**Background**

Builders of robot cells for pump, valve and gearbox makers need a pneumatic gripper for O-rings. It stretches a ring from inside, carries it over a shaft and pushes it off into an outside groove. They add their own fingers and push-off blades, and service the tool themselves.

**Goals**

- Take rings of 30 to 120 mm inside diameter, on suitable fingers.
- Clear a shaft of at least 90% of the circle through the holding points.
- Open 8 mm at each finger, settable by hand to 5 mm or less, repeating within 0.05 mm.
- Give 1,200 N of opening force in all at 6 bar.
- Open or close in 0.05 s.
- Push the ring at least 8 mm, with 800 N left at the end at 6 bar.
- Close and retract unaided when air is lost.

**Constraints**

- 300 a year.
- Within 120 mm diameter and 150 mm length in any position, and under 3 kg, without tooling and fittings.
- Filtered air at 3 to 8 bar, 5 to 80 °C, IP30, five million cycles.
- Robot adapter: 72 mm pitch circle, M6 screws at 60, 120, 240 and 300°, 6 mm dowels at 75 and 285°.
- Air through G1/8 side fittings, or M5 ports in the mounting face; the adapter is drilled to suit.
- The cells' 4 mm round magnetic switches must read both motions.
- Fingers fix with M4 screws and 6 mm centring sleeves, at three places 9.5 mm apart. Blades fix with an M4 screw midway between two 4 mm dowels 17 mm apart.
- The maker has general machining, sheet metal, welding, printing and assembly, with suppliers of castings, forgings, mouldings, extrusions, heat treatment, coatings, springs, seals and standard parts.

**Design reasoning**

**What the ring asks for**

The hard cases are full opening force at the end of the stroke, a ring that suddenly lets go during push-off, and a jam under one blade. Length, diameter and mass limit the cylinders.

**1. Eight jaws**

A stretched ring runs straight between fingers, so the clear circle is cos(180°/n) of the finger circle. Six jaws give 87% and fail. Seven give 90.1%, with nothing left for tolerance, and four tie screws cannot lie evenly between them. Eight give 92.4%.

**2. A 30° cone and a 60 mm piston**

One cone moves all jaws together. At a 30° half angle, 14 mm of lift gives 14 × tan 30° = 8.08 mm at each jaw.

- Thrust at 6 bar, less the 12 mm rod through the piston: 0.6 × π/4 × (60² − 12²) = 1,628 N.
- The return spring takes 127 N at full lift, and seals about 50 N, leaving 1,451 N.
- At a friction of 0.15, cone and slots multiply this by 1.1. The jaw springs take 65 N, leaving about 1,530 N.

A 50 mm bore leaves about 970 N and fails. A 45° cone needs only 8 mm of lift, but its gain of 0.59 leaves about 790 N. A 20° cone needs 22 mm of lift, and so a longer, heavier tool.

**3. Two cylinders in line**

Push-off needs 800 N plus 116 N of spring and about 50 N of drag, which means a bore of more than 45 mm. I choose 50 mm: 1,178 − 166 = about 1,010 N at the end.

Side by side, the cylinders need 60 + 50 + three 3 mm walls = 119 mm, with no room for switches and neither thrust on the axis. Nested, they save length but hide the inner piston from switches outside. So they stand in line, the spreading piston on top. The ejector's 12 mm rod runs through the spreading piston's hollow rod.

Each cylinder is single-acting. Springs of 73 and 80 N at rest are meant to close and retract the tool when air is lost.

**4. Jaws that slide in the head**

At the inner finger hole, radius 19.5, neighbouring jaws are 14.9 mm apart. A size 7 miniature rail carriage is about 17 mm wide, so it does not fit. Instead, hardened 42CrMo4 jaws with T-shaped feet slide directly in slots in a hard-anodised 7075-T6 head. Their 7.9 mm necks run in 8 mm slots, and the coat reduces the play to about 0.075 mm.

The jaws end at radius 52.3 when open, inside the head's 54. A spring in each jaw pushes against a cap and a fixed 3 mm pin, and keeps the jaw on the cone.

**5. A stop that sets size, not force**

Regulating pressure would let each ring's stiffness decide the opening. A central stop screw would meet the ejector rod. So the piston strikes the hub of an adjustable plate, metal on metal, since rubber would give under load.

A knurled collar acts as a captive nut on the plate's M84 × 2 thread, while four posts keep the plate from turning. Three and a half turns lower it 7 mm, which cuts jaw travel to 4.04 mm. The spreading spring always pushes plate and collar upwards, which takes up their play. A brass-tipped screw locks the collar.

**6. Pushing off, and the blow afterwards**

An eight-armed star lies between the jaws and lifts 10 mm. Toes under its arm ends stay in the head's pockets, so it cannot turn.

When a ring lets go, I estimate 2.3 J and about 5 kN into the body, still to be tested. A 4 mm NBR bumper takes it, and meets the 7 mm wall between the cylinders while the piston's rim is still 1 mm away.

If one arm takes all the push at radius 39, its 6.5 × 6.5 mm root sees 1,178 × 25 / 46 = about 640 MPa. Aluminium would bend. The rod sees about 290 MPa. At 8 bar both stresses are a third higher, about 850 and 390 MPa.

Thick 42CrMo4 bar, bought quenched and tempered to about 650 MPa yield, is just at its limit at 6 bar and would bend at 8. So the star is hardened and tempered after rough milling, when it is thin enough to harden through, to a yield of at least 1,000 MPa. It is baked after plating, so that hydrogen does not crack it. Annealed 420, at about 350 MPa, would bend too, so the rod is hardened and tempered to at least 600 MPa.

**7. Air and switches**

Opening in 0.05 s moves 38 cm³ of air. Through 4.2 mm passages that is 55 m/s; through 2 mm it would be about 240 m/s. Each cylinder has a G1/8 side port and a plugged M5 base port. Each spring room breathes through a sintered vent.

There is no wiring inside. Four slots in the body take the switches, which read a magnet ring on each piston. Hoses and switch leads leave at the body, away from the jaws.

**Making 300 a year**

At this number, bar and plate need no moulds or dies.

- Body, 6061-T6: turned, milled, honed, hard-anodised. Each cylinder bore is open at its own end of the body.
- Head and stop plate, 7075-T6: turned, milled or drilled, hard-anodised.
- Pistons and collar, 7075-T6: turned, milled, anodised. The collar's straight knurl is rolled.
- Jaws, 42CrMo4: milled, induction-hardened, ground on the sliding faces and ramp.
- Cone, 42CrMo4: turned, induction-hardened, ground.
- Star, 42CrMo4: turned, rough-milled, hardened and tempered, finish-milled, tumbled, nickel-plated, baked.
- Ejector rod, stainless 420: turned, milled, hardened and tempered, ground.
- Posts and spring caps, stainless 303: turned. Base cover, 6061-T6: turned, anodised.
- Thrust washer, phosphor bronze; bumper and return pads, NBR: cut from sheet.
- Springs, spring steel: coiled; the spreading spring's ends are ground.
- Bought: O-rings, PTFE bands, magnets, bronze bushes, pins, screws, circlip, plugs and vents.

**Assembly and service**

1. Fit seals, bands, magnets, bushes and pads to body, pistons, cone and cover. Stand the posts in the body.
2. Put spring and stop plate over the hollow rod, screw in the cone and run on the collar. Lower this unit into the body, add the thrust washer and pack the cone with grease.
3. Lay the head face down on the star. Push in each jaw with its spring and cap, and press in its pin.
4. Set the head on the posts and tighten four M5 screws from the base.
5. Push in the ejector piston with its rod, bumper and spring from below. Fit cover and circlip, then the star's screw.
6. Fit plugs, vents and lock screw. Leak-test at 8 bar.

Grease goes in past the noses of the open jaws. Changing a jaw means taking the star and head off and the pins out. Without star and cone the jaws can slide 9.8 mm inwards, and 3.2 mm uncovers the pins, so a 2.5 mm punch drives them out from above. The head is then rebuilt as in step 3, which is a workshop job.

**Check against the brief**

- Volume of 300: no piece needs a mould or die of its own, but the machine hours, with 2,400 jaws a year to grind, are still to be worked out.
- Rings of 30 to 120 mm: to be tested with the users' fingers.
- Shaft clearance: the ring leaves 92.4%. Met as long as the users' fingers reach inwards by no more than 5% of the holding circle's diameter.
- Setting: met, down to 4.04 mm, once a hex key has eased the lock screw. Travel: 8.08 mm calculated, but not yet assured. A return pad 0.14 mm too thick uses up the 0.08 mm in hand, and 2 mm rubber sheet can vary by more. The lift must grow, or the pads be sorted by thickness, and the travel is to be measured. Repeatability: to be tested.
- Opening force: about 1,530 N calculated at the jaw tops. It stays above 1,200 N up to a friction of 0.22; to be tested.
- Stroke time: to be tested. The air speed above covers opening only; closing, where the springs alone drive out the air, must be calculated before release.
- Push-off: stroke met, 10 mm. Force calculated at about 1,010 N; drag to be tested.
- Closing without air: to be tested. The spreading spring's 73 N at rest is not far above 50 N of drag; if cold seals take up the difference, it must be made stronger.
- Size: met, 108 mm diameter and 133.5 mm with the star out.
- Mass: about 2.5 kg estimated; to be weighed.
- Pressure and temperature: at 3 bar the cone still gets about 640 N. NBR suits the range; cold drag is to be tested.
- IP30: missed with the jaws open or the star out. The gaps beside the jaws' noses grow from 0.5 to 3.6 mm, and the lifted star leaves 3.5 mm under its hub, both more than the 2.5 mm allowed. Jaws this small leave no room for sliding covers, so I ask the buyer, who must answer before release: will IP20 do in those positions?
- Five million cycles: to be tested, above all the springs and the wall under the ejector's blows.
- Adapter, air, finger and blade interfaces: met. M6 holes and 6 mm dowels lie on the 72 mm circle at the angles asked, air enters by G1/8 or M5, finger seats lie at radii 19.5, 29 and 38.5 mm, and each blade's M4 hole at 30.5 mm, between dowels at 22 and 39 mm. The switches fit their slots; reading the magnets through the wall is to be tested.

Two more weak spots remain. Tall fingers tip the jaws and add friction, so I have yet to set the greatest finger height that keeps 1,200 N. A jam on one arm at 8 bar takes the star to 85% of its yield, even hardened and tempered, so a jam met at full speed is to be tested.

design.py (build123d, millimetres) builds the pieces and their assembly, and ends with product, the parts list, where each made piece names the folder of its shop programs. Its other words: bodies: what moves as one, the first standing still; joins: how the copies of a body hold; joints: a tree, each at 0 in the pose drawn; holds_by: the pair that keeps a setting, or hand, or load; flexible: thin and springy; stops: copies that meet at the end of a range; couples: gears, screws, belts and cables; followers: pushed along until they touch; springs: their two ends; order: each copy with the way it comes from, and how far; show: about six seconds of the product at work; yearly: how many are made in a year; spec: the ratings, loads, sizes and flows of such a product; drives: what moves each axis; tools: tool points with their payload. Part 1 of 2:

FILE: design.py
"""Eight-jaw pneumatic O-ring assembly gripper: a cone spreads the jaws, a star strips the ring off."""
from math import cos, pi, radians, sin, tan

from build123d import *


# ---- Strokes
JAWS = 8
PITCH_ANGLE = 360 / JAWS
ARM_ANGLE = PITCH_ANGLE / 2  # the star's arms lie midway between the jaws
CONE_ANGLE = 30  # half angle
WEDGE = tan(radians(CONE_ANGLE))
SPREAD_STROKE = 14  # 8 at each jaw
STOP_TRAVEL = 7  # takes the jaws' stroke down to 4
EJECT_STROKE = 10
BAR, OPENING_FORCE = 6, 1200  # working pressure, and newtons at all jaws together

# ---- Edges, drills and threads
EDGE = 0.3
CHAMFER = 0.5
LEAD, LEAD_LENGTH = 0.6, 1.6  # 20 degree lead-in for seals
POINT_ANGLE, REAM_SHORT = 140, 0.6  # a reamer stops short of the drill's point
G18 = 9.728  # ISO 228 G1/8
TAP_DRILL = {4: 3.3, 5: 4.2, 6: 5.0, G18: 8.8}
THREAD_PITCH = {4: 0.7, 5: 0.8, 6: 1.0, G18: 0.907}
THREAD_PLAY = 0.1  # each turned thread is cut so much slack, within 6g and 6H, which leaves room for the anodising

# ---- Body; its +X lies midway between the sensor grooves
BODY_D, BODY_H = 90, 70
BODY_TURN = -90 + ARM_ANGLE
LAND_D, LAND_H = 84, 6  # the plain boss that the collar turns on and its lock screw bears on
BODY_TOP = BODY_H + LAND_H
SPREAD_BORE, EJECT_BORE = 60, 50  # honed, H8
WALL_Z, WALL_T, WALL_FILLET = 38, 7, 0.8  # the wall between the two cylinders takes the ejector's blows, and has a round root on that side
WALL_TOP, WALL_SEAL_Z = WALL_Z + WALL_T, WALL_Z + 2.5
BORE_RELIEF, BORE_RELIEF_W = 0.5, 2.4  # run-outs for the hone; the spreading inlet and the ejector's vent open into them, where no seal comes
# The lower bore widens in two steps, each with a lead-in, so that the O-rings pass circlip groove and inlet untouched
COVER_BORE, COVER_BORE_Z, CLIP_BORE, CLIP_BORE_Z = 52, 15, 55, 5.5
CLIP_T, CLIP_GROOVE_W, CLIP_GROOVE_DEPTH, CLIP_BACK, CLIP_LUG = 2, 2.15, 1.5, 5, 6.8  # DIN 472, 55 x 2
CLIP_LUG_D, CLIP_GAP, CLIP_EYE = 6, 9, 2.5
GROOVE_ANGLES = (-41, -20, 20, 41)
GROOVE_W, GROOVE_DEPTH, GROOVE_END_Z = 6, 4.5, 64.5
SLOT_W, SLOT_FLOOR = 3.2, 33  # C-slot for 4 mm round cylinder switches
SLOT_FOOT_W, SLOT_FOOT_H = 6, 3.5
PORT_ANGLE, PORT_FACE, PORT_FACE_Z = 150, 42, (3, 54)
SPREAD_PORT, EJECT_PORT = (7, WALL_TOP), (-7, 12.5)  # across the flat and up
EJECT_VENT, SPREAD_VENT = (-9, WALL_Z - BORE_RELIEF_W / 2), (-9, 48)  # a sintered breather for each spring room
PORT_THREAD, PORT_DRILL, INLET_DEPTH = 7, 9, 19
PASSAGE_D, PASSAGE_AT = TAP_DRILL[5], 32.5  # wide enough to close the jaws in 0.05 s
VENT_D, RISER_D = 2, 3  # into the ejector's bore, and up the wall to the stop plate
RISER_DEPTH = BODY_TOP - SPREAD_VENT[1] + 1
SMALL_PORT, SMALL_PORT_THREAD, VENT_DRILL = 5, 6.5, 10  # M5 hose-free ports and vents
MOUNT_R, MOUNT_ANGLES = 36, (60, 120, 240, 300)
MOUNT_M, MOUNT_THREAD, MOUNT_DRILL = 6, 12, 15
DOWEL_D, DOWEL_DEPTH, DOWEL_ANGLES = 6, 8, (75, 285)  # ISO 2338 dowels, off the diameter so that the adapter seats one way only

# ---- Posts and head screws
POSTS, POST_R, POST_D, POST_BORE, POST_SEAT, POST_PLAY = 4, 35.5, 8, 5.3, 3, 0.02
TIE_M, TIE_LENGTH, TIE_HOLE, TIE_COUNTERBORE, TIE_Z = 5, 70, 5.5, 9, 35
TIE_THREAD, TIE_DRILL = 10.5, 12.5

# ---- Collar, thrust washer and stop plate
COLLAR_D, COLLAR_GAP, COLLAR_H = 92, 16, 15.5
KNURL_TEETH, KNURL_DEPTH = 220, 0.5  # straight, rolled, 90 degree teeth
COLLAR_PLAY = 0.2  # on the land, and endwise
COLLAR_Z = BODY_H + COLLAR_PLAY
COLLAR_NECK_D = 88.2  # carries the thread on up into the head; the piston's thrust at 8 bar stretches it to 15 MPa
STOP_M, STOP_PITCH, STOP_T = 84, 2, 9  # the collar is a captive nut on the stop plate
STOP_Z = BODY_TOP + STOP_TRAVEL
WASHER_Z, WASHER_T, WASHER_BORE = STOP_Z + STOP_T, 1, 2 * POST_R + POST_D + 0.4  # bronze, since the stop's blows pass through it; the posts centre it
COLLAR_L = WASHER_Z - COLLAR_Z
STOP_HUB_D, STOP_HUB_BORE, STOP_HOLE = SPREAD_BORE - 0.5, 45, 23
STOP_RECESS_D, STOP_FLOOR, STOP_SEAT = 54, 1.5, -0.5  # room for the cone above the web, and the spring's seat under it
STOP_POST_HOLE = POST_D + 0.2
STOP_VENT_D, STOP_VENT_R = 4, (15.5, 33.5)  # through the web, and over the body's vent
STOP_VENT_ANGLE = ARM_ANGLE + 180 / POSTS
LOCK_M, LOCK_LENGTH, LOCK_ANGLE, LOCK_Z = 4, 4, 90, 73.4  # its whole tip lies on the land at every setting

# ---- Head
HEAD_D, HEAD_H, FLARE_H = 108, 37, 9
HEAD_Z = BODY_H + COLLAR_GAP
NECK_W, FOOT_W, FOOT_H, TSLOT_DEPTH = 8, 14.5, 11.5, 23
FLOOR = HEAD_H - TSLOT_DEPTH
FLOOR_Z = HEAD_Z + FLOOR
CONE_BORE, CONE_BORE_H, HEAD_BORE = 48, 17, 42
HEAD_RECESS_D, HEAD_BOSS_D = COLLAR_NECK_D + 0.4, STOP_RECESS_D - 1  # takes collar neck, washer and stop plate
HEAD_RECESS = WASHER_Z + WASHER_T - HEAD_Z
POCKET_W = 7
POCKET_DEPTH, TOE_POCKET_DEPTH = 9, 12
PIN_D, PIN_R = 3, 42.5
PIN_LENGTH, PIN_FIT = 14, 0.02  # pressed in from under the head until flush
PIN_PILOT_D, PIN_PILOT = 3.3, 1  # starts the pin square

# ---- Star
PROUD = 0.5  # jaws and star stand above the head's face
TOP_Z = HEAD_Z + HEAD_H + PROUD
ARM_W, ROOT_R = 6.5, 2.5
STAR_T, RIB_H, TOE_H = 6.5, 2.5, 5.5  # the hub, and under it the arms and their toes, which stay in the head for the whole stroke
STAR_RECESS_D, STAR_FILLET = 36, 1  # room for the cone
STAR_PIN_R, STAR_SCREW_R = (22, 39), 30.5
STAR_PIN_D, STAR_M = 4, 4  # for the stripping jaws: ISO 2338 dowels and an M4 screw
STAR_PIN_DEPTH = 4
ARM_END = STAR_PIN_R[1]
STAR_BOSS_D, STAR_BOSS_H = 18, 10  # a 12 H7 socket on the rod takes the moment of a load on one arm
STAR_KEY_W, STAR_KEY_H, STAR_KEY_R = 10, 2, 1.5
STAR_SINK_D = 14.6
CENTRE_M, CENTRE_LENGTH, CENTRE_HEAD, CENTRE_HOLE, CENTRE_LAND = 6, 16, 12, 6.6, 0.72  # ISO 10642: the 13.44 cone ends in a land
STAR_Z = TOP_Z - STAR_T

# ---- Jaw; its x is the radius when closed
JAW_PLAY = 0.1  # 0.075 once the head's hard coat has grown, and 0.045 at the worst
JAW_ROOT = 0.5
GREASE_AT, GREASE_D, GREASE_DEPTH = (28, 38), 3, 0.5  # grease grooves across the sole
JAW_NECK_W, JAW_FOOT_W, JAW_FOOT_H = NECK_W - JAW_PLAY, 13.6, FOOT_H - JAW_PLAY
JAW_H = TSLOT_DEPTH + PROUD
JAW_END, NOSE_R, NOSE_GAP = 44.2, 2, 0.5
SHOULDER_CHAMFER, CHAMFER_TIP = 1, 0.2  # at the outer end; it runs out round beside the neck
RUN_OUT_AT = JAW_NECK_W / 2 + SHOULDER_CHAMFER + 2 * CHAMFER_TIP
NOSE_FLANK = ARM_W / 2 + NOSE_GAP
NOSE_CENTRE = (NOSE_FLANK + NOSE_R) / sin(radians(ARM_ANGLE))
JAW_HOLES = (19.5, 29, 38.5)
JAW_M = 4
JAW_THREAD, JAW_DRILL, SLEEVE_DEPTH = 9.5, 11, 2
SLEEVE_D = 6  # 6 H7 seats for the fingers' centring sleeves
SPRING_BORE, SPRING_Z, PIN_SLOT_W, CAP_D = 6.5, 7, 4, 6.2
SPRING_FLOOR, PIN_SLOT_END = 20, 34
CAP_T, CAP_STEM_D, CAP_STEM = 1, 4.6, 10  # the long stem keeps the cap from tipping over the pin
CAP_R = PIN_R - PIN_D / 2

# ---- Seals, bands and bushes
PISTON_CORD, PISTON_GROOVE_W, PISTON_GROOVE_DEPTH = 3, 3.8, 2.6
CORD, SEAL_GROOVE_W, STATIC_DEPTH, ROD_SEAL_DEPTH = 2, 2.6, 1.6, 1.7
BAND_W, BAND_T, BAND_PLAY, RING_GAP, GROOVE_PLAY = 4, 1.5, 0.1, 2, 0.2
MAGNET_W, MAGNET_T = 2.5, {SPREAD_BORE: 2.5, EJECT_BORE: 4}  # 4 mT or more in the C-slots
BUSH_SEAT, BUSH_L, BUSH_FIT = 14, 6, 0.05  # ISO 3547: the bush comes oversize for a 14 H7 seat

# ---- Bumpers, NBR of 90 Shore A
BUMPER_D, BUMPER_T, BUMPER_GAP = 24, 4, 1  # ends the ejector's stroke; the piston's rim is then still so far off the wall
PAD_D, PAD_BORE, PAD_T, PAD_SUNK = 26, 16, 2, 1  # each piston returns onto one
RUBBER_FIT = 0.2  # tight on the rod and in the seats
PAD_SEAT, PAD_PROUD = PAD_D - RUBBER_FIT, PAD_T - PAD_SUNK

# ---- Pistons, rod and cover
PISTON_H, PISTON_PLAY = 12, 0.4
PISTON_SEAL_Z, PISTON_BAND_Z = {SPREAD_BORE: 8.8, EJECT_BORE: 3.2}, {SPREAD_BORE: 3.5, EJECT_BORE: 8.5}
ROD_D, ROD_PLAY, ROD_HOLE = 12, 0.03, 12.3
ROD_THREAD, ROD_DRILL, ROD_FLAT_H, ROD_NOSE = 13, 16, 2.5, 3.5
COVER_Z, COVER_T, COVER_SEAL_Z, COVER_PLAY = 4, 7, 4.5, 0.1
COVER_BOSS_D, COVER_BOSS_H = 40, 3.5  # the squeezed circlip passes the boss
COVER_RECESS_D, COVER_FLOOR = 40, 3
EJECT_Z = WALL_Z - BUMPER_GAP - EJECT_STROKE - PISTON_H
EJECT_FOOT_D, EJECT_FOOT = COVER_RECESS_D - 1, EJECT_Z - (COVER_Z + COVER_FLOOR + PAD_PROUD)
EJECT_HUB_D, EJECT_HUB_H, EJECT_SOCKET = BUMPER_D, PISTON_H + BUMPER_GAP - BUMPER_T, 10
EJECT_POCKET_D, EJECT_FLOOR, EJECT_SEAL_Z, EJECT_SINK_D = 35, -4.5, 5, 14.6
ROD_Z = EJECT_Z + EJECT_HUB_H - EJECT_SOCKET
ROD_LENGTH = STAR_Z - ROD_Z
SPREAD_Z = WALL_TOP + PAD_PROUD
SPREAD_FLOOR, SPREAD_POCKET_D, SPREAD_BOSS_D, SPREAD_SEAL_Z = 5.5, STOP_HUB_BORE, 28, 9.5
TUBE_D = 22  # the hollow rod
STOP_HUB_H = STOP_Z - (SPREAD_Z + PISTON_H + SPREAD_STROKE)

# ---- Cone
CONE_Z, CONE_H = STOP_Z + STOP_FLOOR + 0.5, 17.5
CONE_LAND, CONE_PLAY = 3.5, 0.1  # the rim shuts the cylinder off from the jaws' slots for the whole stroke
CONE_R = (CONE_BORE - CONE_PLAY) / 2
CONE_M, CONE_PITCH, CONE_STEM = 18, 1, 14
PILOT_D, PILOT_L, PILOT_PLAY = 19, 2.5, 0.05
RELIEF_D, RELIEF_W = 16.4, 2
CONE_RECESS_D, CONE_RECESS = 19.5, STAR_BOSS_H
SPANNER_D, SPANNER_R, SPANNER_DEPTH = 3, 12.8, 3  # blind pin-spanner holes
PISTON_SPANNER_R = 18  # a second spanner holds the piston against the cone
TUBE_H = CONE_Z - SPREAD_Z
TUBE_THREAD, TUBE_RELIEF_D, TUBE_RELIEF_W = 14.5, 18.3, 2.5
RAMP_FOOT = CONE_R - (FLOOR_Z - CONE_Z - CONE_LAND) * WEDGE  # where the jaw's ramp meets its sole

# ---- Springs: wire, outside diameter, active coils, free length, fitted length
SPREAD_SPRING_Z = SPREAD_Z + SPREAD_FLOOR
EJECT_SPRING_Z = EJECT_Z + EJECT_FLOOR
# All are of EN 10270-1 DH wire, stress-relieved and preset, and bear their whole stroke without end: Goodman factors of 1.20, 1.25 and 1.22, unpeened
JAW_SPRING = (0.56, 6.2, 14.5, 33, CAP_R - CAP_T - SPRING_FLOOR)  # 5 to 8.1 N, 460 to 750 MPa
SPREAD_SPRING = (2.8, 43, 2.5, 50, STOP_Z + STOP_SEAT - SPREAD_SPRING_Z)  # ends ground, and room to swell in its pockets; 73 to 127 N, 370 to 650 MPa
EJECT_SPRING = (2.4, 34, 3, 50, WALL_Z - EJECT_SPRING_Z)  # 80 to 116 N, 520 to 740 MPa

PLUG_LENGTH, PLUG_SUNK = 5, 0.3
UP = (Align.CENTER, Align.CENTER, Align.MIN)
DOWN = (Align.CENTER, Align.CENTER, Align.MAX)


def polar(r, angle, across=0):
    """x, y of a point r out along angle, and across to its left."""
    a = radians(angle)
    return r * cos(a) - across * sin(a), r * sin(a) + across * cos(a)


def point_length(d):
    return d / 2 / tan(radians(POINT_ANGLE / 2))


def reamer_drill(d):
    return round(d - 0.2, 1)


def section(points):
    """Half section for a revolve about Z, from (radius, z) corners."""
    with BuildSketch(Plane.XZ) as half:
        with BuildLine():
            Polyline(*points, close=True)
        make_face()
    return half.sketch


def hole(*steps, mouth=EDGE, point=True):
    """A stepped hole from z = 0 down, as (diameter, depth) pairs, with a chamfered mouth and a drill's point."""
    first, (last, depth) = steps[0][0] / 2, steps[-1]
    points, top = [(0, 0), (first + mouth, 0)], mouth
    for d, bottom in steps:
        points += [(d / 2, -top), (d / 2, -bottom)]
        top = bottom
    points.append((0, -depth - point * point_length(last)))
    with BuildPart() as cutter:
        revolve(section(list(dict.fromkeys(points))), Axis.Z)
    return cutter.part


def tapped(m, thread, drill):
    return hole((m, thread), (TAP_DRILL[m], drill))


def reamed(d, depth):
    return hole((d, depth), (reamer_drill(d), depth + REAM_SHORT))


def ring(outer, inner, width, z):
    """Section of a groove or plain ring whose middle is at z."""
    return section([(inner / 2, z - width / 2), (outer / 2, z - width / 2), (outer / 2, z + width / 2), (inner / 2, z + width / 2)])


def side(angle, out, across=0, z=0):
    """A plane that faces outward at angle, its x up the axis."""
    return Plane((*polar(out, angle, across), z), x_dir=(0, 0, 1), z_dir=(*polar(1, angle), 0))


def below(x, y, z=0):
    return Location((x, y, z), (180, 0, 0))


# ---- Turned outlines, as (radius, z) from the bottom up
BODY_OUTSIDE = [(BODY_D / 2 - EDGE, 0), (BODY_D / 2, EDGE), (BODY_D / 2, BODY_H - EDGE), (BODY_D / 2 - EDGE, BODY_H), (LAND_D / 2, BODY_H),
                (LAND_D / 2, BODY_TOP - CHAMFER), (LAND_D / 2 - CHAMFER, BODY_TOP)]
BODY_COVER_SEAT = [(CLIP_BORE / 2 + CHAMFER, 0), (CLIP_BORE / 2, CHAMFER), (CLIP_BORE / 2, CLIP_BORE_Z), (COVER_BORE / 2 + LEAD, CLIP_BORE_Z),
                   (COVER_BORE / 2, CLIP_BORE_Z + LEAD_LENGTH), (COVER_BORE / 2, COVER_BORE_Z), (EJECT_BORE / 2 + LEAD, COVER_BORE_Z)]
BODY_EJECT_BORE = [(EJECT_BORE / 2, COVER_BORE_Z + LEAD_LENGTH), (EJECT_BORE / 2, WALL_Z)]
BODY_ROD_HOLE = [(ROD_HOLE / 2 + EDGE, WALL_Z), (ROD_HOLE / 2, WALL_Z + EDGE), (ROD_HOLE / 2, WALL_TOP - EDGE), (ROD_HOLE / 2 + EDGE, WALL_TOP)]
BODY_SPREAD_BORE = [(SPREAD_BORE / 2, WALL_TOP), (SPREAD_BORE / 2, BODY_TOP - LEAD_LENGTH)]
BODY_MOUTH = [(SPREAD_BORE / 2 + LEAD, BODY_TOP)]
ROD_SEAL_D = ROD_D + 2 * ROD_SEAL_DEPTH
CLIP_GROOVE = (CLIP_BORE + 2 * CLIP_GROOVE_DEPTH, CLIP_GROOVE_W, COVER_Z - CLIP_GROOVE_W / 2)  # diameter, width, middle
EJECT_RELIEF = (EJECT_BORE + 2 * BORE_RELIEF, BORE_RELIEF_W, WALL_Z - BORE_RELIEF_W / 2)
SPREAD_RELIEF = (SPREAD_BORE + 2 * BORE_RELIEF, BORE_RELIEF_W, WALL_TOP + BORE_RELIEF_W / 2)
WALL_GROOVE = (ROD_SEAL_D, SEAL_GROOVE_W, WALL_SEAL_Z)


def make_body():
    mount, dowel = tapped(MOUNT_M, MOUNT_THREAD, MOUNT_DRILL), reamed(DOWEL_D, DOWEL_DEPTH)
    tie = hole((TIE_COUNTERBORE, TIE_Z), (TIE_HOLE, BODY_TOP), point=False)
    seat = hole((POST_D, POST_SEAT), point=False)
    port = hole((G18, PORT_THREAD), (TAP_DRILL[G18], PORT_DRILL))
    vent = tapped(SMALL_PORT, SMALL_PORT_THREAD, VENT_DRILL)
    inlet, outlet, riser = hole((PASSAGE_D, INLET_DEPTH), mouth=0), hole((VENT_D, INLET_DEPTH), mouth=0), hole((RISER_D, RISER_DEPTH), mouth=0)
    with BuildPart() as body:
        revolve(section(BODY_OUTSIDE + (BODY_COVER_SEAT + BODY_EJECT_BORE + BODY_ROD_HOLE + BODY_SPREAD_BORE + BODY_MOUTH)[::-1]), Axis.Z)
        for d, width, z in (CLIP_GROOVE, EJECT_RELIEF, WALL_GROOVE, SPREAD_RELIEF):
            revolve(ring(d, ROD_D, width, z), Axis.Z, mode=Mode.SUBTRACT)
        fillet(body.edges().filter_by_position(Axis.Z, WALL_Z, WALL_Z).sort_by(SortBy.LENGTH)[-1], WALL_FILLET)
        # Sensor grooves, open at the base and closed under the collar
        for angle in GROOVE_ANGLES:
            for width, floor, height in ((GROOVE_W, BODY_D / 2 - GROOVE_DEPTH, BODY_D / 4), (SLOT_W, SLOT_FLOOR, BODY_D / 4), (SLOT_FOOT_W, SLOT_FLOOR, SLOT_FOOT_H)):
                with BuildSketch(side(angle, floor)):
                    SlotCenterToCenter(2 * GROOVE_END_Z, width)
                extrude(amount=height, mode=Mode.SUBTRACT)
            with BuildSketch(side(angle, BODY_D / 2 - CHAMFER)):
                SlotCenterToCenter(2 * GROOVE_END_Z, GROOVE_W)
            extrude(amount=2 * CHAMFER, taper=-45, mode=Mode.SUBTRACT)
        # Port face
        low, high = PORT_FACE_Z
        with BuildSketch(side(PORT_ANGLE, PORT_FACE, z=(low + high) / 2)):
            Rectangle(high - low, BODY_D)
        extrude(amount=BODY_D / 4, mode=Mode.SUBTRACT)
        # Side ports and vents
        for (across, z), holes in ((SPREAD_PORT, (port, inlet)), (EJECT_PORT, (port, inlet)), (EJECT_VENT, (vent, outlet)), (SPREAD_VENT, (vent,))):
            with Locations(side(PORT_ANGLE, PORT_FACE, across, z)):
                add(holes, mode=Mode.SUBTRACT)
        with Locations((*polar(PASSAGE_AT, PORT_ANGLE, SPREAD_VENT[0]), BODY_TOP)):
            add(riser, mode=Mode.SUBTRACT)
        # Hose-free ports in the base, with passages up the wall
        for across, z in (SPREAD_PORT, EJECT_PORT):
            with Locations(below(*polar(PASSAGE_AT, PORT_ANGLE, across))):
                add(tapped(SMALL_PORT, SMALL_PORT_THREAD, z - PASSAGE_D / 4), mode=Mode.SUBTRACT)
        # Mounting face
        with Locations(*[below(*polar(MOUNT_R, angle)) for angle in MOUNT_ANGLES]):
            add(mount, mode=Mode.SUBTRACT)
        with Locations(*[below(*polar(MOUNT_R, angle)) for angle in DOWEL_ANGLES]):
            add(dowel, mode=Mode.SUBTRACT)
        # Head screws and post seats
        with PolarLocations(POST_R, POSTS):
            with Locations(below(0, 0)):
                add(tie, mode=Mode.SUBTRACT)
            with Locations((0, 0, BODY_TOP)):
                add(seat, mode=Mode.SUBTRACT)
    return body.part


HEAD_FLARE = [(BODY_D / 2, 0), (HEAD_D / 2, FLARE_H)]
HEAD_INSIDE = [(CONE_BORE / 2 + CHAMFER, 0), (CONE_BORE / 2, CHAMFER), (CONE_BORE / 2, CONE_BORE_H),
               (HEAD_BORE / 2, CONE_BORE_H + (CONE_BORE - HEAD_BORE) / 2 / WEDGE), (HEAD_BORE / 2, HEAD_H)]


def tee(foot_w, foot_h, neck_w, height):
    with BuildSketch() as profile:
        Rectangle(foot_w, foot_h, align=(Align.CENTER, Align.MIN))
        Rectangle(neck_w, height, align=(Align.CENTER, Align.MIN))
    return profile.sketch


def tee_roots(profile):
    """The two corners where the neck meets the foot."""
    return profile.vertices().group_by(Axis.Y)[1].sort_by(Axis.X)[1:3]


def make_head():
    pilot = hole((PIN_PILOT_D, PIN_PILOT), mouth=0)
    tie = hole((POST_D, POST_SEAT), (TIE_M, POST_SEAT + TIE_THREAD), (TAP_DRILL[TIE_M], POST_SEAT + TIE_DRILL))
    with BuildPart() as slot:
        with BuildSketch(Plane.YZ) as profile:
            add(tee(FOOT_W, FOOT_H, NECK_W, TSLOT_DEPTH + 1))
            chamfer(tee_roots(profile), CHAMFER)
        extrude(amount=HEAD_D / 2)
    with BuildPart() as head:
        revolve(section(HEAD_FLARE + [(HEAD_D / 2, HEAD_H)] + HEAD_INSIDE[::-1]), Axis.Z)
        # T-slots
        with Locations((0, 0, FLOOR)), PolarLocations(HEAD_BORE / 4, JAWS):
            add(slot.part, mode=Mode.SUBTRACT)
        # Pockets for the star's arms, deeper at their ends
        with BuildSketch(Plane.XY.offset(HEAD_H)):
            with PolarLocations(0, JAWS, ARM_ANGLE):
                SlotCenterPoint((ARM_END * 2 / 3, 0), (ARM_END, 0), POCKET_W)
        extrude(amount=-POCKET_DEPTH, mode=Mode.SUBTRACT)
        with Locations((0, 0, HEAD_H)), PolarLocations(ARM_END, JAWS, ARM_ANGLE):
            Cylinder(POCKET_W / 2, TOE_POCKET_DEPTH, align=DOWN, mode=Mode.SUBTRACT)
        chamfer(head.edges().group_by(Axis.Z)[-1], EDGE)
        # Recess round the cone's guide, with pin holes, post seats and screw threads in its floor
        revolve(ring(HEAD_RECESS_D, HEAD_BOSS_D, HEAD_RECESS, HEAD_RECESS / 2), Axis.Z, mode=Mode.SUBTRACT)
        with PolarLocations(PIN_R, JAWS), Locations(below(0, 0, HEAD_RECESS)):
            add(pilot, mode=Mode.SUBTRACT)
            Cylinder((PIN_D - PIN_FIT) / 2, FLOOR - HEAD_RECESS, align=DOWN, mode=Mode.SUBTRACT)
        with PolarLocations(POST_R, POSTS, ARM_ANGLE), Locations(below(0, 0, HEAD_RECESS)):
            add(tie, mode=Mode.SUBTRACT)
    return head.part


COLLAR_SEAT, COLLAR_SEAT_H = LAND_D + COLLAR_PLAY, LAND_H
COLLAR_RIM = [(COLLAR_D / 2 - EDGE, 0), (COLLAR_D / 2, EDGE), (COLLAR_D / 2, COLLAR_H - EDGE), (COLLAR_D / 2 - EDGE, COLLAR_H)]
COLLAR_NECK = [(COLLAR_NECK_D / 2, COLLAR_H), (COLLAR_NECK_D / 2, COLLAR_L - EDGE), (COLLAR_NECK_D / 2 - EDGE, COLLAR_L)]
COLLAR_MOUTH = [(COLLAR_SEAT / 2 + EDGE, 0), (COLLAR_SEAT / 2, EDGE), (COLLAR_SEAT / 2, COLLAR_SEAT_H), (STOP_M / 2, COLLAR_SEAT_H)]
COLLAR_THREAD_END = [(STOP_M / 2, COLLAR_L - EDGE), (STOP_M / 2 + EDGE, COLLAR_L)]


def make_collar():
    lock = hole((LOCK_M, 2 * LOCK_LENGTH), point=False)
    with BuildPart() as collar:
        revolve(section(COLLAR_RIM + COLLAR_NECK + (COLLAR_MOUTH + COLLAR_THREAD_END)[::-1]), Axis.Z)
        # Straight knurl
        with BuildSketch():
            with PolarLocations(COLLAR_D / 2 - KNURL_DEPTH, KNURL_TEETH):
                flank = 1.2 * KNURL_DEPTH
                Polygon((0, 0), (flank, -flank), (flank, flank), align=None)
        extrude(amount=COLLAR_H, mode=Mode.SUBTRACT)
        with Locations(side(LOCK_ANGLE, COLLAR_D / 2, z=LOCK_Z - COLLAR_Z)):
            add(lock, mode=Mode.SUBTRACT)
    return collar.part


STOP_NOSE = 1.3  # chamfer to below the thread's root
STOP_OUTSIDE = [(STOP_HUB_D / 2 - CHAMFER, -STOP_HUB_H), (STOP_HUB_D / 2, CHAMFER - STOP_HUB_H), (STOP_HUB_D / 2, 0), (STOP_M / 2 - STOP_NOSE, 0),
                (STOP_M / 2, STOP_NOSE), (STOP_M / 2, STOP_T - STOP_NOSE), (STOP_M / 2 - STOP_NOSE, STOP_T)]
STOP_INSIDE = [(STOP_HUB_BORE / 2 + CHAMFER, -STOP_HUB_H), (STOP_HUB_BORE / 2, CHAMFER - STOP_HUB_H), (STOP_HUB_BORE / 2, STOP_SEAT),
               (STOP_HOLE / 2 + EDGE, STOP_SEAT), (STOP_HOLE / 2, STOP_SEAT + EDGE)]
STOP_RECESS = [(STOP_HOLE / 2, STOP_FLOOR), (STOP_RECESS_D / 2 - CHAMFER, STOP_FLOOR), (STOP_RECESS_D / 2, STOP_FLOOR + CHAMFER), (STOP_RECESS_D / 2, STOP_T - CHAMFER),
               (STOP_RECESS_D / 2 + CHAMFER, STOP_T)]


def make_stop_plate():
    guide = hole((STOP_POST_HOLE, STOP_T), point=False)
    with BuildPart() as plate:
        revolve(section(STOP_OUTSIDE + (STOP_INSIDE + STOP_RECESS)[::-1]), Axis.Z)
        with PolarLocations(POST_R, POSTS, ARM_ANGLE), Locations(below(0, 0)):
            add(guide, mode=Mode.SUBTRACT)
        for r in STOP_VENT_R:
            with PolarLocations(r, POSTS, STOP_VENT_ANGLE):
                Hole(STOP_VENT_D / 2)
    return plate.part


POST_L = HEAD_Z + HEAD_RECESS - BODY_TOP + 2 * POST_SEAT


def make_post():
    with BuildPart() as post:
        Cylinder((POST_D - POST_PLAY) / 2, POST_L, align=UP)
        chamfer(post.edges().filter_by(GeomType.CIRCLE), EDGE)
        Hole(POST_BORE / 2)
    return post.part


def nose_shoulder(width):
    """The x at which the jaw's nose has grown to this width."""
    return (width / 2 + NOSE_FLANK / cos(radians(ARM_ANGLE))) / tan(radians(ARM_ANGLE))


def make_jaw():
    seat = hole((SLEEVE_D, SLEEVE_DEPTH), (reamer_drill(SLEEVE_D), SLEEVE_DEPTH + REAM_SHORT), (JAW_M, JAW_THREAD), (TAP_DRILL[JAW_M], JAW_DRILL))
    spring_bore = hole((SPRING_BORE, JAW_END - SPRING_FLOOR), mouth=CHAMFER, point=False)
    with BuildPart() as jaw:
        with BuildSketch(Plane.YZ) as profile:
            add(tee(JAW_FOOT_W, JAW_FOOT_H, JAW_NECK_W, JAW_H))
            fillet(tee_roots(profile), JAW_ROOT)
        extrude(amount=JAW_END)
        # The round-tipped nose fits between two arms of the star
        with BuildSketch() as nose:
            Polygon((nose_shoulder(0), 0), (nose_shoulder(HEAD_BORE), -HEAD_BORE / 2), (nose_shoulder(HEAD_BORE), HEAD_BORE / 2), align=None)
            fillet(nose.vertices().sort_by(Axis.X)[0], NOSE_R)
        extrude(amount=JAW_H, mode=Mode.INTERSECT)
        chamfer(jaw.edges().group_by(Axis.Z)[-1], EDGE)
        with BuildSketch(side(0, JAW_END - SHOULDER_CHAMFER, z=JAW_FOOT_H + CHAMFER_TIP)):
            with GridLocations(0, 2 * RUN_OUT_AT + NECK_W, 1, 2):
                SlotCenterToCenter(NECK_W, 2 * CHAMFER_TIP, rotation=90)
        extrude(amount=SHOULDER_CHAMFER + CHAMFER_TIP / 2, taper=-45, mode=Mode.SUBTRACT)
        # The ramp that the cone bears on
        with BuildSketch(Plane.XZ):
            Polygon((0, 0), (RAMP_FOOT, 0), (0, RAMP_FOOT / WEDGE), align=None)
        extrude(amount=JAW_FOOT_W, both=True, mode=Mode.SUBTRACT)
        with Locations(side(0, JAW_END, z=SPRING_Z)):
            add(spring_bore, mode=Mode.SUBTRACT)
        with BuildSketch():
            SlotCenterPoint((JAW_END, 0), (PIN_SLOT_END, 0), PIN_SLOT_W)
        extrude(amount=SPRING_Z, mode=Mode.SUBTRACT)
        with BuildSketch(Plane.XZ):
            with Locations(*[(x, GREASE_DEPTH - GREASE_D / 2) for x in GREASE_AT]):
                Circle(GREASE_D / 2)
        extrude(amount=JAW_FOOT_W, both=True, mode=Mode.SUBTRACT)
        with Locations(*[(x, 0, JAW_H) for x in JAW_HOLES]):
            add(seat, mode=Mode.SUBTRACT)
    return jaw.part


CAP_OUTSIDE = [(CAP_D / 2, 0), (CAP_D / 2, CAP_T), (CAP_STEM_D / 2, CAP_T), (CAP_STEM_D / 2, CAP_T + CAP_STEM - CHAMFER), (CAP_STEM_D / 2 - CHAMFER, CAP_T + CAP_STEM)]


def make_spring_cap():
    with BuildPart() as cap:
        revolve(section([(0, 0), *CAP_OUTSIDE, (0, CAP_T + CAP_STEM)]), Axis.Z)
    return cap.part


CONE_FACE = [(CONE_R - EDGE, 0), (CONE_R, EDGE), (CONE_R, CONE_LAND), (CONE_R - (CONE_H - CONE_LAND) * WEDGE, CONE_H)]
CONE_SPIGOT = [(CONE_M / 2 - 0.8, -CONE_STEM), (CONE_M / 2, 0.8 - CONE_STEM), (CONE_M / 2, -PILOT_L), ((PILOT_D - PILOT_PLAY) / 2 - EDGE, -PILOT_L),
               ((PILOT_D - PILOT_PLAY) / 2, EDGE - PILOT_L), ((PILOT_D - PILOT_PLAY) / 2, 0)]
CONE_BUSH_Z = CONE_H - CONE_RECESS - BUSH_L
CONE_INSIDE = [(ROD_HOLE / 2 + CHAMFER, -CONE_STEM), (ROD_HOLE / 2, CHAMFER - CONE_STEM), (ROD_HOLE / 2, CONE_BUSH_Z), (BUSH_SEAT / 2, CONE_BUSH_Z),
               (BUSH_SEAT / 2, CONE_H - CONE_RECESS - CHAMFER), (BUSH_SEAT / 2 + CHAMFER, CONE_H - CONE_RECESS), (CONE_RECESS_D / 2 - CHAMFER, CONE_H - CONE_RECESS),
               (CONE_RECESS_D / 2, CONE_H - CONE_RECESS + CHAMFER), (CONE_RECESS_D / 2, CONE_H)]
CONE_RELIEF = (RELIEF_D, RELIEF_W, -PILOT_L - RELIEF_W / 2)


def make_cone():
    spanner_hole = hole((SPANNER_D, SPANNER_DEPTH), mouth=0)
    with BuildPart() as cone:
        revolve(section(CONE_SPIGOT + CONE_FACE + CONE_INSIDE[::-1]), Axis.Z)
        revolve(ring(PILOT_D, *CONE_RELIEF), Axis.Z, mode=Mode.SUBTRACT)
        with Locations((0, 0, CONE_H)), PolarLocations(SPANNER_R, 2):
            add(spanner_hole, mode=Mode.SUBTRACT)
    return cone.part


def piston_rim(bore):
    r = (bore - PISTON_PLAY) / 2
    return [(r - CHAMFER, 0), (r, CHAMFER), (r, PISTON_H - CHAMFER), (r - CHAMFER, PISTON_H)]


def piston_grooves(bore):
    """Root diameter, width and middle of the grooves for seal, guide band and magnet."""
    return [(bore - 2 * PISTON_GROOVE_DEPTH, PISTON_GROOVE_W, PISTON_SEAL_Z[bore]), (bore - 2 * BAND_T - BAND_PLAY, BAND_W + GROOVE_PLAY, PISTON_BAND_Z[bore]),
            (bore - 2 * (BAND_T + MAGNET_T[bore]) - GROOVE_PLAY, MAGNET_W + GROOVE_PLAY, PISTON_BAND_Z[bore])]


SPREAD_OUTSIDE = piston_rim(SPREAD_BORE) + [(TUBE_D / 2, PISTON_H), (TUBE_D / 2, TUBE_H - EDGE), (TUBE_D / 2 - EDGE, TUBE_H)]
SPREAD_UNDERSIDE = [(PAD_SEAT / 2 + EDGE, 0), (PAD_SEAT / 2, EDGE), (PAD_SEAT / 2, PAD_SUNK), (BUSH_SEAT / 2 + EDGE, PAD_SUNK), (BUSH_SEAT / 2, PAD_SUNK + EDGE),
                    (BUSH_SEAT / 2, PAD_SUNK + BUSH_L), (ROD_HOLE / 2, PAD_SUNK + BUSH_L)]
TUBE_FLOOR = TUBE_H - TUBE_THREAD - TUBE_RELIEF_W
TUBE_RELIEF = (TUBE_RELIEF_D, TUBE_RELIEF_W, TUBE_FLOOR + TUBE_RELIEF_W / 2)
TUBE_SOCKET = [(ROD_HOLE / 2, TUBE_FLOOR), (CONE_M / 2, TUBE_FLOOR), (CONE_M / 2, TUBE_H - PILOT_L - CHAMFER), (PILOT_D / 2, TUBE_H - PILOT_L - CHAMFER),
               (PILOT_D / 2, TUBE_H - EDGE), (PILOT_D / 2 + EDGE, TUBE_H)]


def make_spreading_piston():
    spanner_hole = hole((SPANNER_D, SPANNER_DEPTH))
    with BuildPart() as piston:
        revolve(section(SPREAD_OUTSIDE + (SPREAD_UNDERSIDE + TUBE_SOCKET)[::-1]), Axis.Z)
        for groove in piston_grooves(SPREAD_BORE):
            revolve(ring(SPREAD_BORE, *groove), Axis.Z, mode=Mode.SUBTRACT)
        revolve(ring(ROD_SEAL_D, ROD_D, SEAL_GROOVE_W, SPREAD_SEAL_Z), Axis.Z, mode=Mode.SUBTRACT)
        revolve(ring(TUBE_RELIEF_D, ROD_D, *TUBE_RELIEF[1:]), Axis.Z, mode=Mode.SUBTRACT)
        with BuildSketch(Plane.XY.offset(SPREAD_FLOOR)):
            Circle(SPREAD_POCKET_D / 2)
            Circle(SPREAD_BOSS_D / 2, mode=Mode.SUBTRACT)
        extrude(amount=PISTON_H, mode=Mode.SUBTRACT)
        with PolarLocations(PISTON_SPANNER_R, 2), Locations(below(0, 0)):
            add(spanner_hole, mode=Mode.SUBTRACT)
    return piston.part


EJECT_OUTSIDE = [(EJECT_FOOT_D / 2 - CHAMFER, -EJECT_FOOT), (EJECT_FOOT_D / 2, CHAMFER - EJECT_FOOT), (EJECT_FOOT_D / 2, 0), *piston_rim(EJECT_BORE)]
EJECT_SINK = [(EJECT_SINK_D / 2, -EJECT_FOOT), (CENTRE_HOLE / 2, (EJECT_SINK_D - CENTRE_HOLE) / 2 - EJECT_FOOT)]
EJECT_INSIDE = [(CENTRE_HOLE / 2, EJECT_HUB_H - EJECT_SOCKET), (ROD_D / 2, EJECT_HUB_H - EJECT_SOCKET), (ROD_D / 2, EJECT_HUB_H - CHAMFER), (ROD_D / 2 + CHAMFER, EJECT_HUB_H)]
EJECT_MOUTH = [(EJECT_POCKET_D / 2, EJECT_HUB_H), (EJECT_POCKET_D / 2, PISTON_H - CHAMFER), (EJECT_POCKET_D / 2 + CHAMFER, PISTON_H)]


def make_ejector_piston():
    with BuildPart() as piston:
        revolve(section(EJECT_OUTSIDE + (EJECT_SINK + EJECT_INSIDE + EJECT_MOUTH)[::-1]), Axis.Z)
        for groove in piston_grooves(EJECT_BORE):
            revolve(ring(EJECT_BORE, *groove), Axis.Z, mode=Mode.SUBTRACT)
        revolve(ring(ROD_SEAL_D, CENTRE_HOLE, SEAL_GROOVE_W, EJECT_SEAL_Z), Axis.Z, mode=Mode.SUBTRACT)
        with BuildSketch(Plane.XY.offset(EJECT_FLOOR)):
            Circle(EJECT_POCKET_D / 2)
            Circle(EJECT_HUB_D / 2, mode=Mode.SUBTRACT)
        extrude(amount=EJECT_HUB_H - EJECT_FLOOR, mode=Mode.SUBTRACT)
    return piston.part


ROD_R = (ROD_D - ROD_PLAY) / 2
ROD_FLATS, FLAT_RAMP = STAR_KEY_W - 0.1, 30  # the flats run out in ramps that spare the seals


def make_ejector_rod():
    end_hole = tapped(CENTRE_M, ROD_THREAD, ROD_DRILL)
    with BuildPart() as rod:
        revolve(section([(0, 0), (ROD_R - LEAD, 0), (ROD_R, LEAD_LENGTH), (ROD_R, ROD_LENGTH - ROD_NOSE), (ROD_R - LEAD, ROD_LENGTH), (0, ROD_LENGTH)]), Axis.Z)
        with Locations(below(0, 0), Location((0, 0, ROD_LENGTH))):
            add(end_hole, mode=Mode.SUBTRACT)
        with BuildSketch(Plane.YZ):
            flat, foot = ROD_FLATS / 2, ROD_LENGTH - ROD_FLAT_H
            Polygon((flat, ROD_LENGTH), (flat, foot), (ROD_D, foot - (ROD_D - flat) / tan(radians(FLAT_RAMP))), (ROD_D, ROD_LENGTH), align=None)
            mirror(about=Plane.YZ)
        extrude(amount=ROD_D, both=True, mode=Mode.SUBTRACT)
    return rod.part


ROOT_CENTRE = (ARM_W / 2 + ROOT_R) / sin(radians(ARM_ANGLE))


def make_star():
    """Arms along X and every 45 degrees; z = 0 is the hub's underside, where the rod ends."""
    pin_hole, screw_hole = reamed(STAR_PIN_D, STAR_PIN_DEPTH), hole((STAR_M, STAR_T + RIB_H), point=False)
    sink = hole((CENTRE_HOLE, STAR_T), mouth=(STAR_SINK_D - CENTRE_HOLE) / 2, point=False)
    rod_socket = hole((ROD_D, STAR_BOSS_H - STAR_KEY_H), mouth=CHAMFER, point=False)
    with BuildPart() as star:
        with BuildSketch(Plane.XY.offset(-RIB_H)) as plan:
            with PolarLocations(0, JAWS // 2, angular_range=180):
                SlotCenterToCenter(2 * ARM_END, ARM_W)
            fillet(plan.vertices().sort_by_distance((0, 0, 0))[:JAWS], ROOT_R)
        extrude(amount=RIB_H + STAR_T)
        chamfer(star.edges().group_by(Axis.Z)[-1], EDGE)
        # Guide toes
        with Locations((0, 0, -RIB_H)), PolarLocations(ARM_END, JAWS):
            Cylinder(ARM_W / 2, TOE_H - RIB_H, align=DOWN)
        chamfer(star.edges().group_by(Axis.Z)[0], EDGE)
        # Boss, in a recess for the cone
        with BuildSketch(Plane.XZ) as recess:
            with Locations((STAR_BOSS_D / 2, 0)):
                Rectangle((STAR_RECESS_D - STAR_BOSS_D) / 2, RIB_H, align=(Align.MIN, Align.MAX))
            fillet(recess.vertices().group_by(Axis.Y)[-1], STAR_FILLET)
        revolve(axis=Axis.Z, mode=Mode.SUBTRACT)
        Cylinder(STAR_BOSS_D / 2, STAR_BOSS_H, align=DOWN)
        # Socket, whose key holds the rod by its flats while the screw is tightened
        with Locations(below(0, 0, -STAR_BOSS_H)):
            add(rod_socket, mode=Mode.SUBTRACT)
        with BuildSketch() as key:
            Circle(ROD_D / 2)
            Rectangle(STAR_BOSS_D, STAR_KEY_W, mode=Mode.INTERSECT)
            fillet([v for v in key.vertices() if abs(v.Y) > STAR_KEY_R], STAR_KEY_R)
        extrude(amount=-STAR_KEY_H, mode=Mode.SUBTRACT)
        with Locations((0, 0, STAR_T)):
            add(sink, mode=Mode.SUBTRACT)
            for r in STAR_PIN_R:
                with PolarLocations(r, JAWS):
                    add(pin_hole, mode=Mode.SUBTRACT)
            with PolarLocations(STAR_SCREW_R, JAWS):
                add(screw_hole, mode=Mode.SUBTRACT)
    return star.part


COVER_R, FLANGE_R, FLANGE_T = (COVER_BORE - COVER_PLAY) / 2, CLIP_BORE / 2 - COVER_PLAY, CLIP_BORE_Z - COVER_Z
COVER_OUTSIDE = [(COVER_BOSS_D / 2 - CHAMFER, -COVER_BOSS_H), (COVER_BOSS_D / 2, CHAMFER - COVER_BOSS_H), (COVER_BOSS_D / 2, 0), (FLANGE_R, 0), (FLANGE_R, FLANGE_T),
                 (COVER_R, FLANGE_T), (COVER_R, COVER_T - EDGE), (COVER_R - EDGE, COVER_T)]
COVER_INSIDE = [(COVER_RECESS_D / 2 + CHAMFER, COVER_T), (COVER_RECESS_D / 2, COVER_T - CHAMFER), (COVER_RECESS_D / 2, COVER_FLOOR), (PAD_SEAT / 2 + EDGE, COVER_FLOOR),
                (PAD_SEAT / 2, COVER_FLOOR - EDGE), (PAD_SEAT / 2, COVER_FLOOR - PAD_SUNK), (0, COVER_FLOOR - PAD_SUNK)]
COVER_GROOVE = (COVER_BORE - 2 * STATIC_DEPTH, SEAL_GROOVE_W, COVER_SEAL_Z)


def make_base_cover():
    with BuildPart() as cover:
        revolve(section([(0, -COVER_BOSS_H), *COVER_OUTSIDE, *COVER_INSIDE]), Axis.Z)
        revolve(ring(COVER_BORE, *COVER_GROOVE), Axis.Z, mode=Mode.SUBTRACT)
    return cover.part


def sleeve(outer, inner, length):
    with BuildPart() as tube:
        Cylinder(outer / 2, length, align=UP)
        Hole(inner / 2)
    return tube.part


def make_thrust_washer():
    return sleeve(COLLAR_NECK_D, WASHER_BORE, WASHER_T)


def make_ejector_bumper():
    return sleeve(BUMPER_D, ROD_D - RUBBER_FIT, BUMPER_T)


def make_return_pad():
    return sleeve(PAD_D, PAD_BORE, PAD_T)


def coil(wire, outer, coils, free, fitted):
    return sleeve(outer, outer - 2 * wire, fitted)


def make_jaw_spring():
    return coil(*JAW_SPRING)


def make_spreading_spring():
    return coil(*SPREAD_SPRING)


def make_ejector_spring():
    return coil(*EJECT_SPRING)


# ---- Bought parts
def o_ring(bore, cord):
    with BuildPart() as seal:
        Torus((bore + cord) / 2, cord / 2)
    return seal.part


def make_circlip():
    """DIN 472, as it sits in its groove."""
    outer = CLIP_BORE / 2 + CLIP_GROOVE_DEPTH
    eye_r, eye_y = outer - CLIP_LUG + CLIP_LUG_D / 2, (CLIP_GAP + CLIP_LUG_D - 1) / 2
    eye_x = (eye_r ** 2 - eye_y ** 2) ** 0.5
    with BuildPart() as clip:
        with BuildSketch():
            Circle(outer)
            with Locations((1, 0)):
                Circle(outer - CLIP_BACK + 1, mode=Mode.SUBTRACT)
            with Locations((eye_x, eye_y), (eye_x, -eye_y)):
                Circle(CLIP_LUG_D / 2)
                Circle(CLIP_EYE / 2, mode=Mode.SUBTRACT)
            with Locations((outer, 0)):
                Rectangle(outer, CLIP_GAP, mode=Mode.SUBTRACT)
        extrude(amount=CLIP_T)
    return clip.part


def split_ring(outer, thickness, width):
    """Slit, so that it opens over the piston's rim."""
    with BuildPart() as band:
        with BuildSketch():
            Circle(outer / 2)
            Circle(outer / 2 - thickness, mode=Mode.SUBTRACT)
            with Locations((-outer / 2, 0)):
                Rectangle(outer / 2, RING_GAP, mode=Mode.SUBTRACT)
        extrude(amount=width)
    return band.part


def guide_band(bore):
    return split_ring(bore - BAND_PLAY, BAND_T, BAND_W)


def magnet(bore):
    return split_ring(bore - 2 * BAND_T - GROOVE_PLAY, MAGNET_T[bore], MAGNET_W)


def socket(across_flats, z):
    with BuildSketch(Plane.XY.offset(z)) as hexagon:
        RegularPolygon(across_flats / 2, 6, major_radius=False)
    return hexagon.sketch


def make_head_screw():
    """ISO 4762 M5."""
    with BuildPart() as screw:
        revolve(section([(0, -TIE_LENGTH), (1.9, -TIE_LENGTH), (TIE_M / 2, 0.6 - TIE_LENGTH), (TIE_M / 2, 0), (4.25, 0), (4.25, 4.6), (3.85, 5), (0, 5)]), Axis.Z)
        extrude(socket(4, 5), -2.75, mode=Mode.SUBTRACT)
    return screw.part


def make_centre_screw():
    """ISO 10642 M6; z = 0 is the top of its head."""
    r, head = CENTRE_M / 2, CENTRE_HEAD / 2
    with BuildPart() as screw:
        revolve(section([(0, -CENTRE_LENGTH), (r - 0.6, -CENTRE_LENGTH), (r, 0.6 - CENTRE_LENGTH), (r, r - head - CENTRE_LAND), (head, -CENTRE_LAND), (head, 0), (0, 0)]), Axis.Z)
        extrude(socket(4, 0), -2.5, mode=Mode.SUBTRACT)
    return screw.part


def set_screw(m, length, key):
    with BuildPart() as screw:
        Cylinder(m / 2, length, align=DOWN)
        chamfer(screw.edges().group_by(Axis.Z)[0], 0.12 * m)
        extrude(socket(key, 0), -2, mode=Mode.SUBTRACT)
    return screw.part


def make_jaw_pin():
    with BuildPart() as pin:
        Cylinder(PIN_D / 2, PIN_LENGTH, align=UP)
        chamfer(pin.edges().filter_by(GeomType.CIRCLE), EDGE)
    return pin.part


def make_breather():
    with BuildPart() as breather:
        add(set_screw(SMALL_PORT, PLUG_LENGTH, 2.5))
        Hole(VENT_D / 2)
    return breather.part


def radial(angle, r, z):
    return (*polar(r, angle), z)

JAW_ANGLES = [k * PITCH_ANGLE for k in range(JAWS)]
POST_ANGLES = [ARM_ANGLE + k * 360 / POSTS for k in range(POSTS)]
PORTS_AT = BODY_TURN + PORT_ANGLE
AXIS_Z = FLOOR_Z + SPRING_Z

if __name__ == "__main__":
    jaw, cap, jaw_spring, pin = make_jaw(), make_spring_cap(), make_jaw_spring(), make_jaw_pin()
    post, head_screw, centre_screw = make_post(), make_head_screw(), make_centre_screw()
    rod_seal, bush, plug = o_ring(ROD_D, CORD), sleeve(BUSH_SEAT + BUSH_FIT, ROD_D, BUSH_L), set_screw(SMALL_PORT, PLUG_LENGTH, 2.5)
    pad, breather = make_return_pad(), make_breather()
    assembly = Compound(children=[
        Location((0, 0, 0), (0, 0, BODY_TURN)) * make_body(),  # Body-1
        Location((0, 0, HEAD_Z)) * make_head(),  # Head-1
        Location((0, 0, COLLAR_Z)) * make_collar(),  # Collar-1
        Location(side(LOCK_ANGLE, LAND_D / 2 + LOCK_LENGTH, z=LOCK_Z)) * set_screw(LOCK_M, LOCK_LENGTH, 2),  # Lock screw-1
        Location((0, 0, STOP_Z)) * make_stop_plate(),  # Stop plate-1
        Location((0, 0, WASHER_Z)) * make_thrust_washer(),  # Thrust washer-1
        *[Location(radial(a, POST_R, BODY_TOP - POST_SEAT)) * post for a in POST_ANGLES],  # Post
        *[below(*radial(a, POST_R, TIE_Z)) * head_screw for a in POST_ANGLES],  # Head screw
        *[Location((0, 0, FLOOR_Z), (0, 0, a)) * jaw for a in JAW_ANGLES],  # Jaw
        *[Location(side(a, SPRING_FLOOR, z=AXIS_Z)) * jaw_spring for a in JAW_ANGLES],  # Jaw spring
        *[Location(side(a + 180, -CAP_R, z=AXIS_Z)) * cap for a in JAW_ANGLES],  # Spring cap
        *[Location(radial(a, PIN_R, HEAD_Z + HEAD_RECESS)) * pin for a in JAW_ANGLES],  # Jaw pin
        Location((0, 0, CONE_Z)) * make_cone(),  # Cone-1
        Location((0, 0, SPREAD_Z)) * make_spreading_piston(),  # Spreading piston-1
        Location((0, 0, SPREAD_SPRING_Z)) * make_spreading_spring(),  # Spreading spring-1
        Location((0, 0, SPREAD_Z + PISTON_SEAL_Z[SPREAD_BORE])) * o_ring(SPREAD_BORE - 2 * PISTON_CORD, PISTON_CORD),  # Spreading piston seal-1
        Location((0, 0, SPREAD_Z + PISTON_BAND_Z[SPREAD_BORE] - BAND_W / 2)) * guide_band(SPREAD_BORE),  # Spreading guide band-1
        Location((0, 0, SPREAD_Z + PISTON_BAND_Z[SPREAD_BORE] - MAGNET_W / 2)) * magnet(SPREAD_BORE),  # Spreading magnet-1
        Location((0, 0, EJECT_Z)) * make_ejector_piston(),  # Ejector piston-1
        Location((0, 0, EJECT_SPRING_Z)) * make_ejector_spring(),  # Ejector spring-1
        Location((0, 0, EJECT_Z + PISTON_SEAL_Z[EJECT_BORE])) * o_ring(EJECT_BORE - 2 * PISTON_CORD, PISTON_CORD),  # Ejector piston seal-1
        Location((0, 0, EJECT_Z + PISTON_BAND_Z[EJECT_BORE] - BAND_W / 2)) * guide_band(EJECT_BORE),  # Ejector guide band-1
        Location((0, 0, EJECT_Z + PISTON_BAND_Z[EJECT_BORE] - MAGNET_W / 2)) * magnet(EJECT_BORE),  # Ejector magnet-1
        Location((0, 0, EJECT_Z + EJECT_HUB_H)) * make_ejector_bumper(),  # Ejector bumper-1
        Location((0, 0, WALL_TOP)) * pad,  # Return pad-1
        Location((0, 0, COVER_Z + COVER_FLOOR - PAD_SUNK)) * pad,  # Return pad-2
        Location((0, 0, ROD_Z), (0, 0, ARM_ANGLE)) * make_ejector_rod(),  # Ejector rod-1
        Location((0, 0, STAR_Z), (0, 0, ARM_ANGLE)) * make_star(),  # Star-1
        Location((0, 0, TOP_Z - (STAR_SINK_D - CENTRE_HEAD) / 2 + CENTRE_LAND)) * centre_screw,  # Rod screw-1
        below(0, 0, EJECT_Z - EJECT_FOOT + (EJECT_SINK_D - CENTRE_HEAD) / 2 - CENTRE_LAND) * centre_screw,  # Rod screw-2
        Location((0, 0, WALL_SEAL_Z)) * rod_seal,  # Rod seal-1
        Location((0, 0, SPREAD_Z + SPREAD_SEAL_Z)) * rod_seal,  # Rod seal-2
        Location((0, 0, EJECT_Z + EJECT_SEAL_Z)) * rod_seal,  # Rod seal-3
        Location((0, 0, SPREAD_Z + PAD_SUNK)) * bush,  # Guide bush-1
        Location((0, 0, CONE_Z + CONE_BUSH_Z)) * bush,  # Guide bush-2
        Location((0, 0, COVER_Z)) * make_base_cover(),  # Base cover-1
        Location((0, 0, COVER_Z + COVER_SEAL_Z)) * o_ring(COVER_BORE - 2 * CORD, CORD),  # Cover seal-1
        Location((0, 0, COVER_Z - CLIP_T)) * make_circlip(),  # Cover circlip-1
        *[below(*polar(PASSAGE_AT, PORTS_AT, across), PLUG_SUNK) * plug for across, z in (SPREAD_PORT, EJECT_PORT)],  # Port plug
        *[Location(side(PORTS_AT, PORT_FACE - PLUG_SUNK, *vent)) * breather for vent in (EJECT_VENT, SPREAD_VENT)],  # Breather
    ])


def thread(male, d, pitch, start, end):
    return {"male": male, "d": d, "pitch": pitch, "from": [0, 0, start], "to": [0, 0, end]}


def made(folder, material, finish, **more):
    return {"folder": folder, "material": material, "finish": finish, **more}


def nbr(bore, cord):
    return {"bought": f"ORING {bore}x{cord}", "material": "rubber NBR", "finish": "black rubber"}


def copies(name, count):
    return [f"{name}-{k + 1}" for k in range(count)]


def outward(angle):
    return [*polar(1, angle), 0]


def put(names, way, travel, **more):
    return {"put": [names] if isinstance(names, str) else names, "from": way, "travel": travel, **more}


def piston_rings(name, seal_side):
    band_side = [-v for v in seal_side]
    return [put(f"{name} magnet-1", band_side, 10), put(f"{name} guide band-1", band_side, 10), put(f"{name} piston seal-1", seal_side, 15)]


def thrust(bore, rod=0):
    return int(BAR / 10 * pi / 4 * (bore ** 2 - rod ** 2))


ABOVE, BELOW = [0, 0, 1], [0, 0, -1]
BLACK, GOLD, SILVER = "#2b2d33 anodised aluminium", "#c9a94a anodised aluminium", "#d2d2ce anodised aluminium"
JAW_STROKE = SPREAD_STROKE * WEDGE
COLLAR_RANGE = 360 * STOP_TRAVEL / STOP_PITCH
NUMBERED_JAWS = list(enumerate(JAW_ANGLES, 1))

product = {
    "name": "Eight-jaw pneumatic O-ring assembly gripper",
    "yearly": 300,
    "pieces": {
        "Body": made("body", "aluminium 6061-T6", BLACK),
        "Head": made("head", "aluminium 7075-T6", BLACK),
        "Collar": made("collar", "aluminium 7075-T6", SILVER, threads=[thread(False, STOP_M, STOP_PITCH, COLLAR_SEAT_H, COLLAR_L)]),
        "Stop plate": made("stop_plate", "aluminium 7075-T6", "#8a8d90 anodised aluminium", threads=[thread(True, STOP_M, STOP_PITCH, 0, STOP_T)]),
        "Post": made("post", "stainless steel 303", "stainless steel"),
        "Jaw": made("jaw", "alloy steel 42CrMo4", "steel"),
        "Spring cap": made("spring_cap", "stainless steel 303", "stainless steel"),
        "Cone": made("cone", "alloy steel 42CrMo4", "steel", threads=[thread(True, CONE_M, CONE_PITCH, -CONE_STEM, -PILOT_L - RELIEF_W)]),
        "Spreading piston": made("spreading_piston", "aluminium 7075-T6", GOLD, threads=[thread(False, CONE_M, CONE_PITCH, TUBE_H - TUBE_THREAD, TUBE_H - PILOT_L - CHAMFER)]),
        "Ejector piston": made("ejector_piston", "aluminium 7075-T6", GOLD),
        "Ejector rod": made("ejector_rod", "stainless steel 420", "stainless steel"),
        "Star": made("star", "alloy steel 42CrMo4", "nickel"),
        "Base cover": made("base_cover", "aluminium 6061-T6", BLACK),
        "Thrust washer": made("thrust_washer", "phosphor bronze", "bronze"),
        "Ejector bumper": made("ejector_bumper", "rubber NBR", "black rubber"),
        "Return pad": made("return_pad", "rubber NBR", "black rubber"),
        "Jaw spring": made("jaw_spring", "spring steel", "steel"),
        "Spreading spring": made("spreading_spring", "spring steel", "steel"),
        "Ejector spring": made("ejector_spring", "spring steel", "steel"),
        "Jaw pin": {"bought": f"ISO2338 {PIN_D}x{PIN_LENGTH}"},
        "Head screw": {"bought": f"ISO4762 M{TIE_M}x{TIE_LENGTH}"},
        "Rod screw": {"bought": f"ISO10642 M{CENTRE_M}x{CENTRE_LENGTH}", "finish": "stainless steel"},
        "Lock screw": {"bought": f"set screw M{LOCK_M}x{LOCK_LENGTH} with brass tip", "material": "bolt steel 23MnB4", "finish": "blackened steel",
                       "threads": [thread(True, LOCK_M, THREAD_PITCH[LOCK_M], 0, -LOCK_LENGTH)]},
        "Port plug": {"bought": f"ISO4026 M{SMALL_PORT}x{PLUG_LENGTH}"},
        "Breather": {"bought": "flush sintered breather M5", "material": "sintered bronze", "finish": "bronze",
                     "threads": [thread(True, SMALL_PORT, THREAD_PITCH[SMALL_PORT], 0, -PLUG_LENGTH)]},
        "Spreading piston seal": nbr(SPREAD_BORE - 2 * PISTON_CORD, PISTON_CORD),
        "Ejector piston seal": nbr(EJECT_BORE - 2 * PISTON_CORD, PISTON_CORD),
        "Cover seal": nbr(COVER_BORE - 2 * CORD, CORD),
        "Rod seal": nbr(ROD_D, CORD),
        "Spreading guide band": {"bought": "PTFE piston guide band 60 x 57 x 4", "material": "PTFE", "finish": "brown plastic", "flexible": True},
        "Ejector guide band": {"bought": "PTFE piston guide band 50 x 47 x 4", "material": "PTFE", "finish": "brown plastic", "flexible": True},
        "Spreading magnet": {"bought": "rubber-bonded NdFeB piston magnet, slit, for bore 60", "material": "rubber NBR", "finish": "dark grey rubber", "grams": 5},
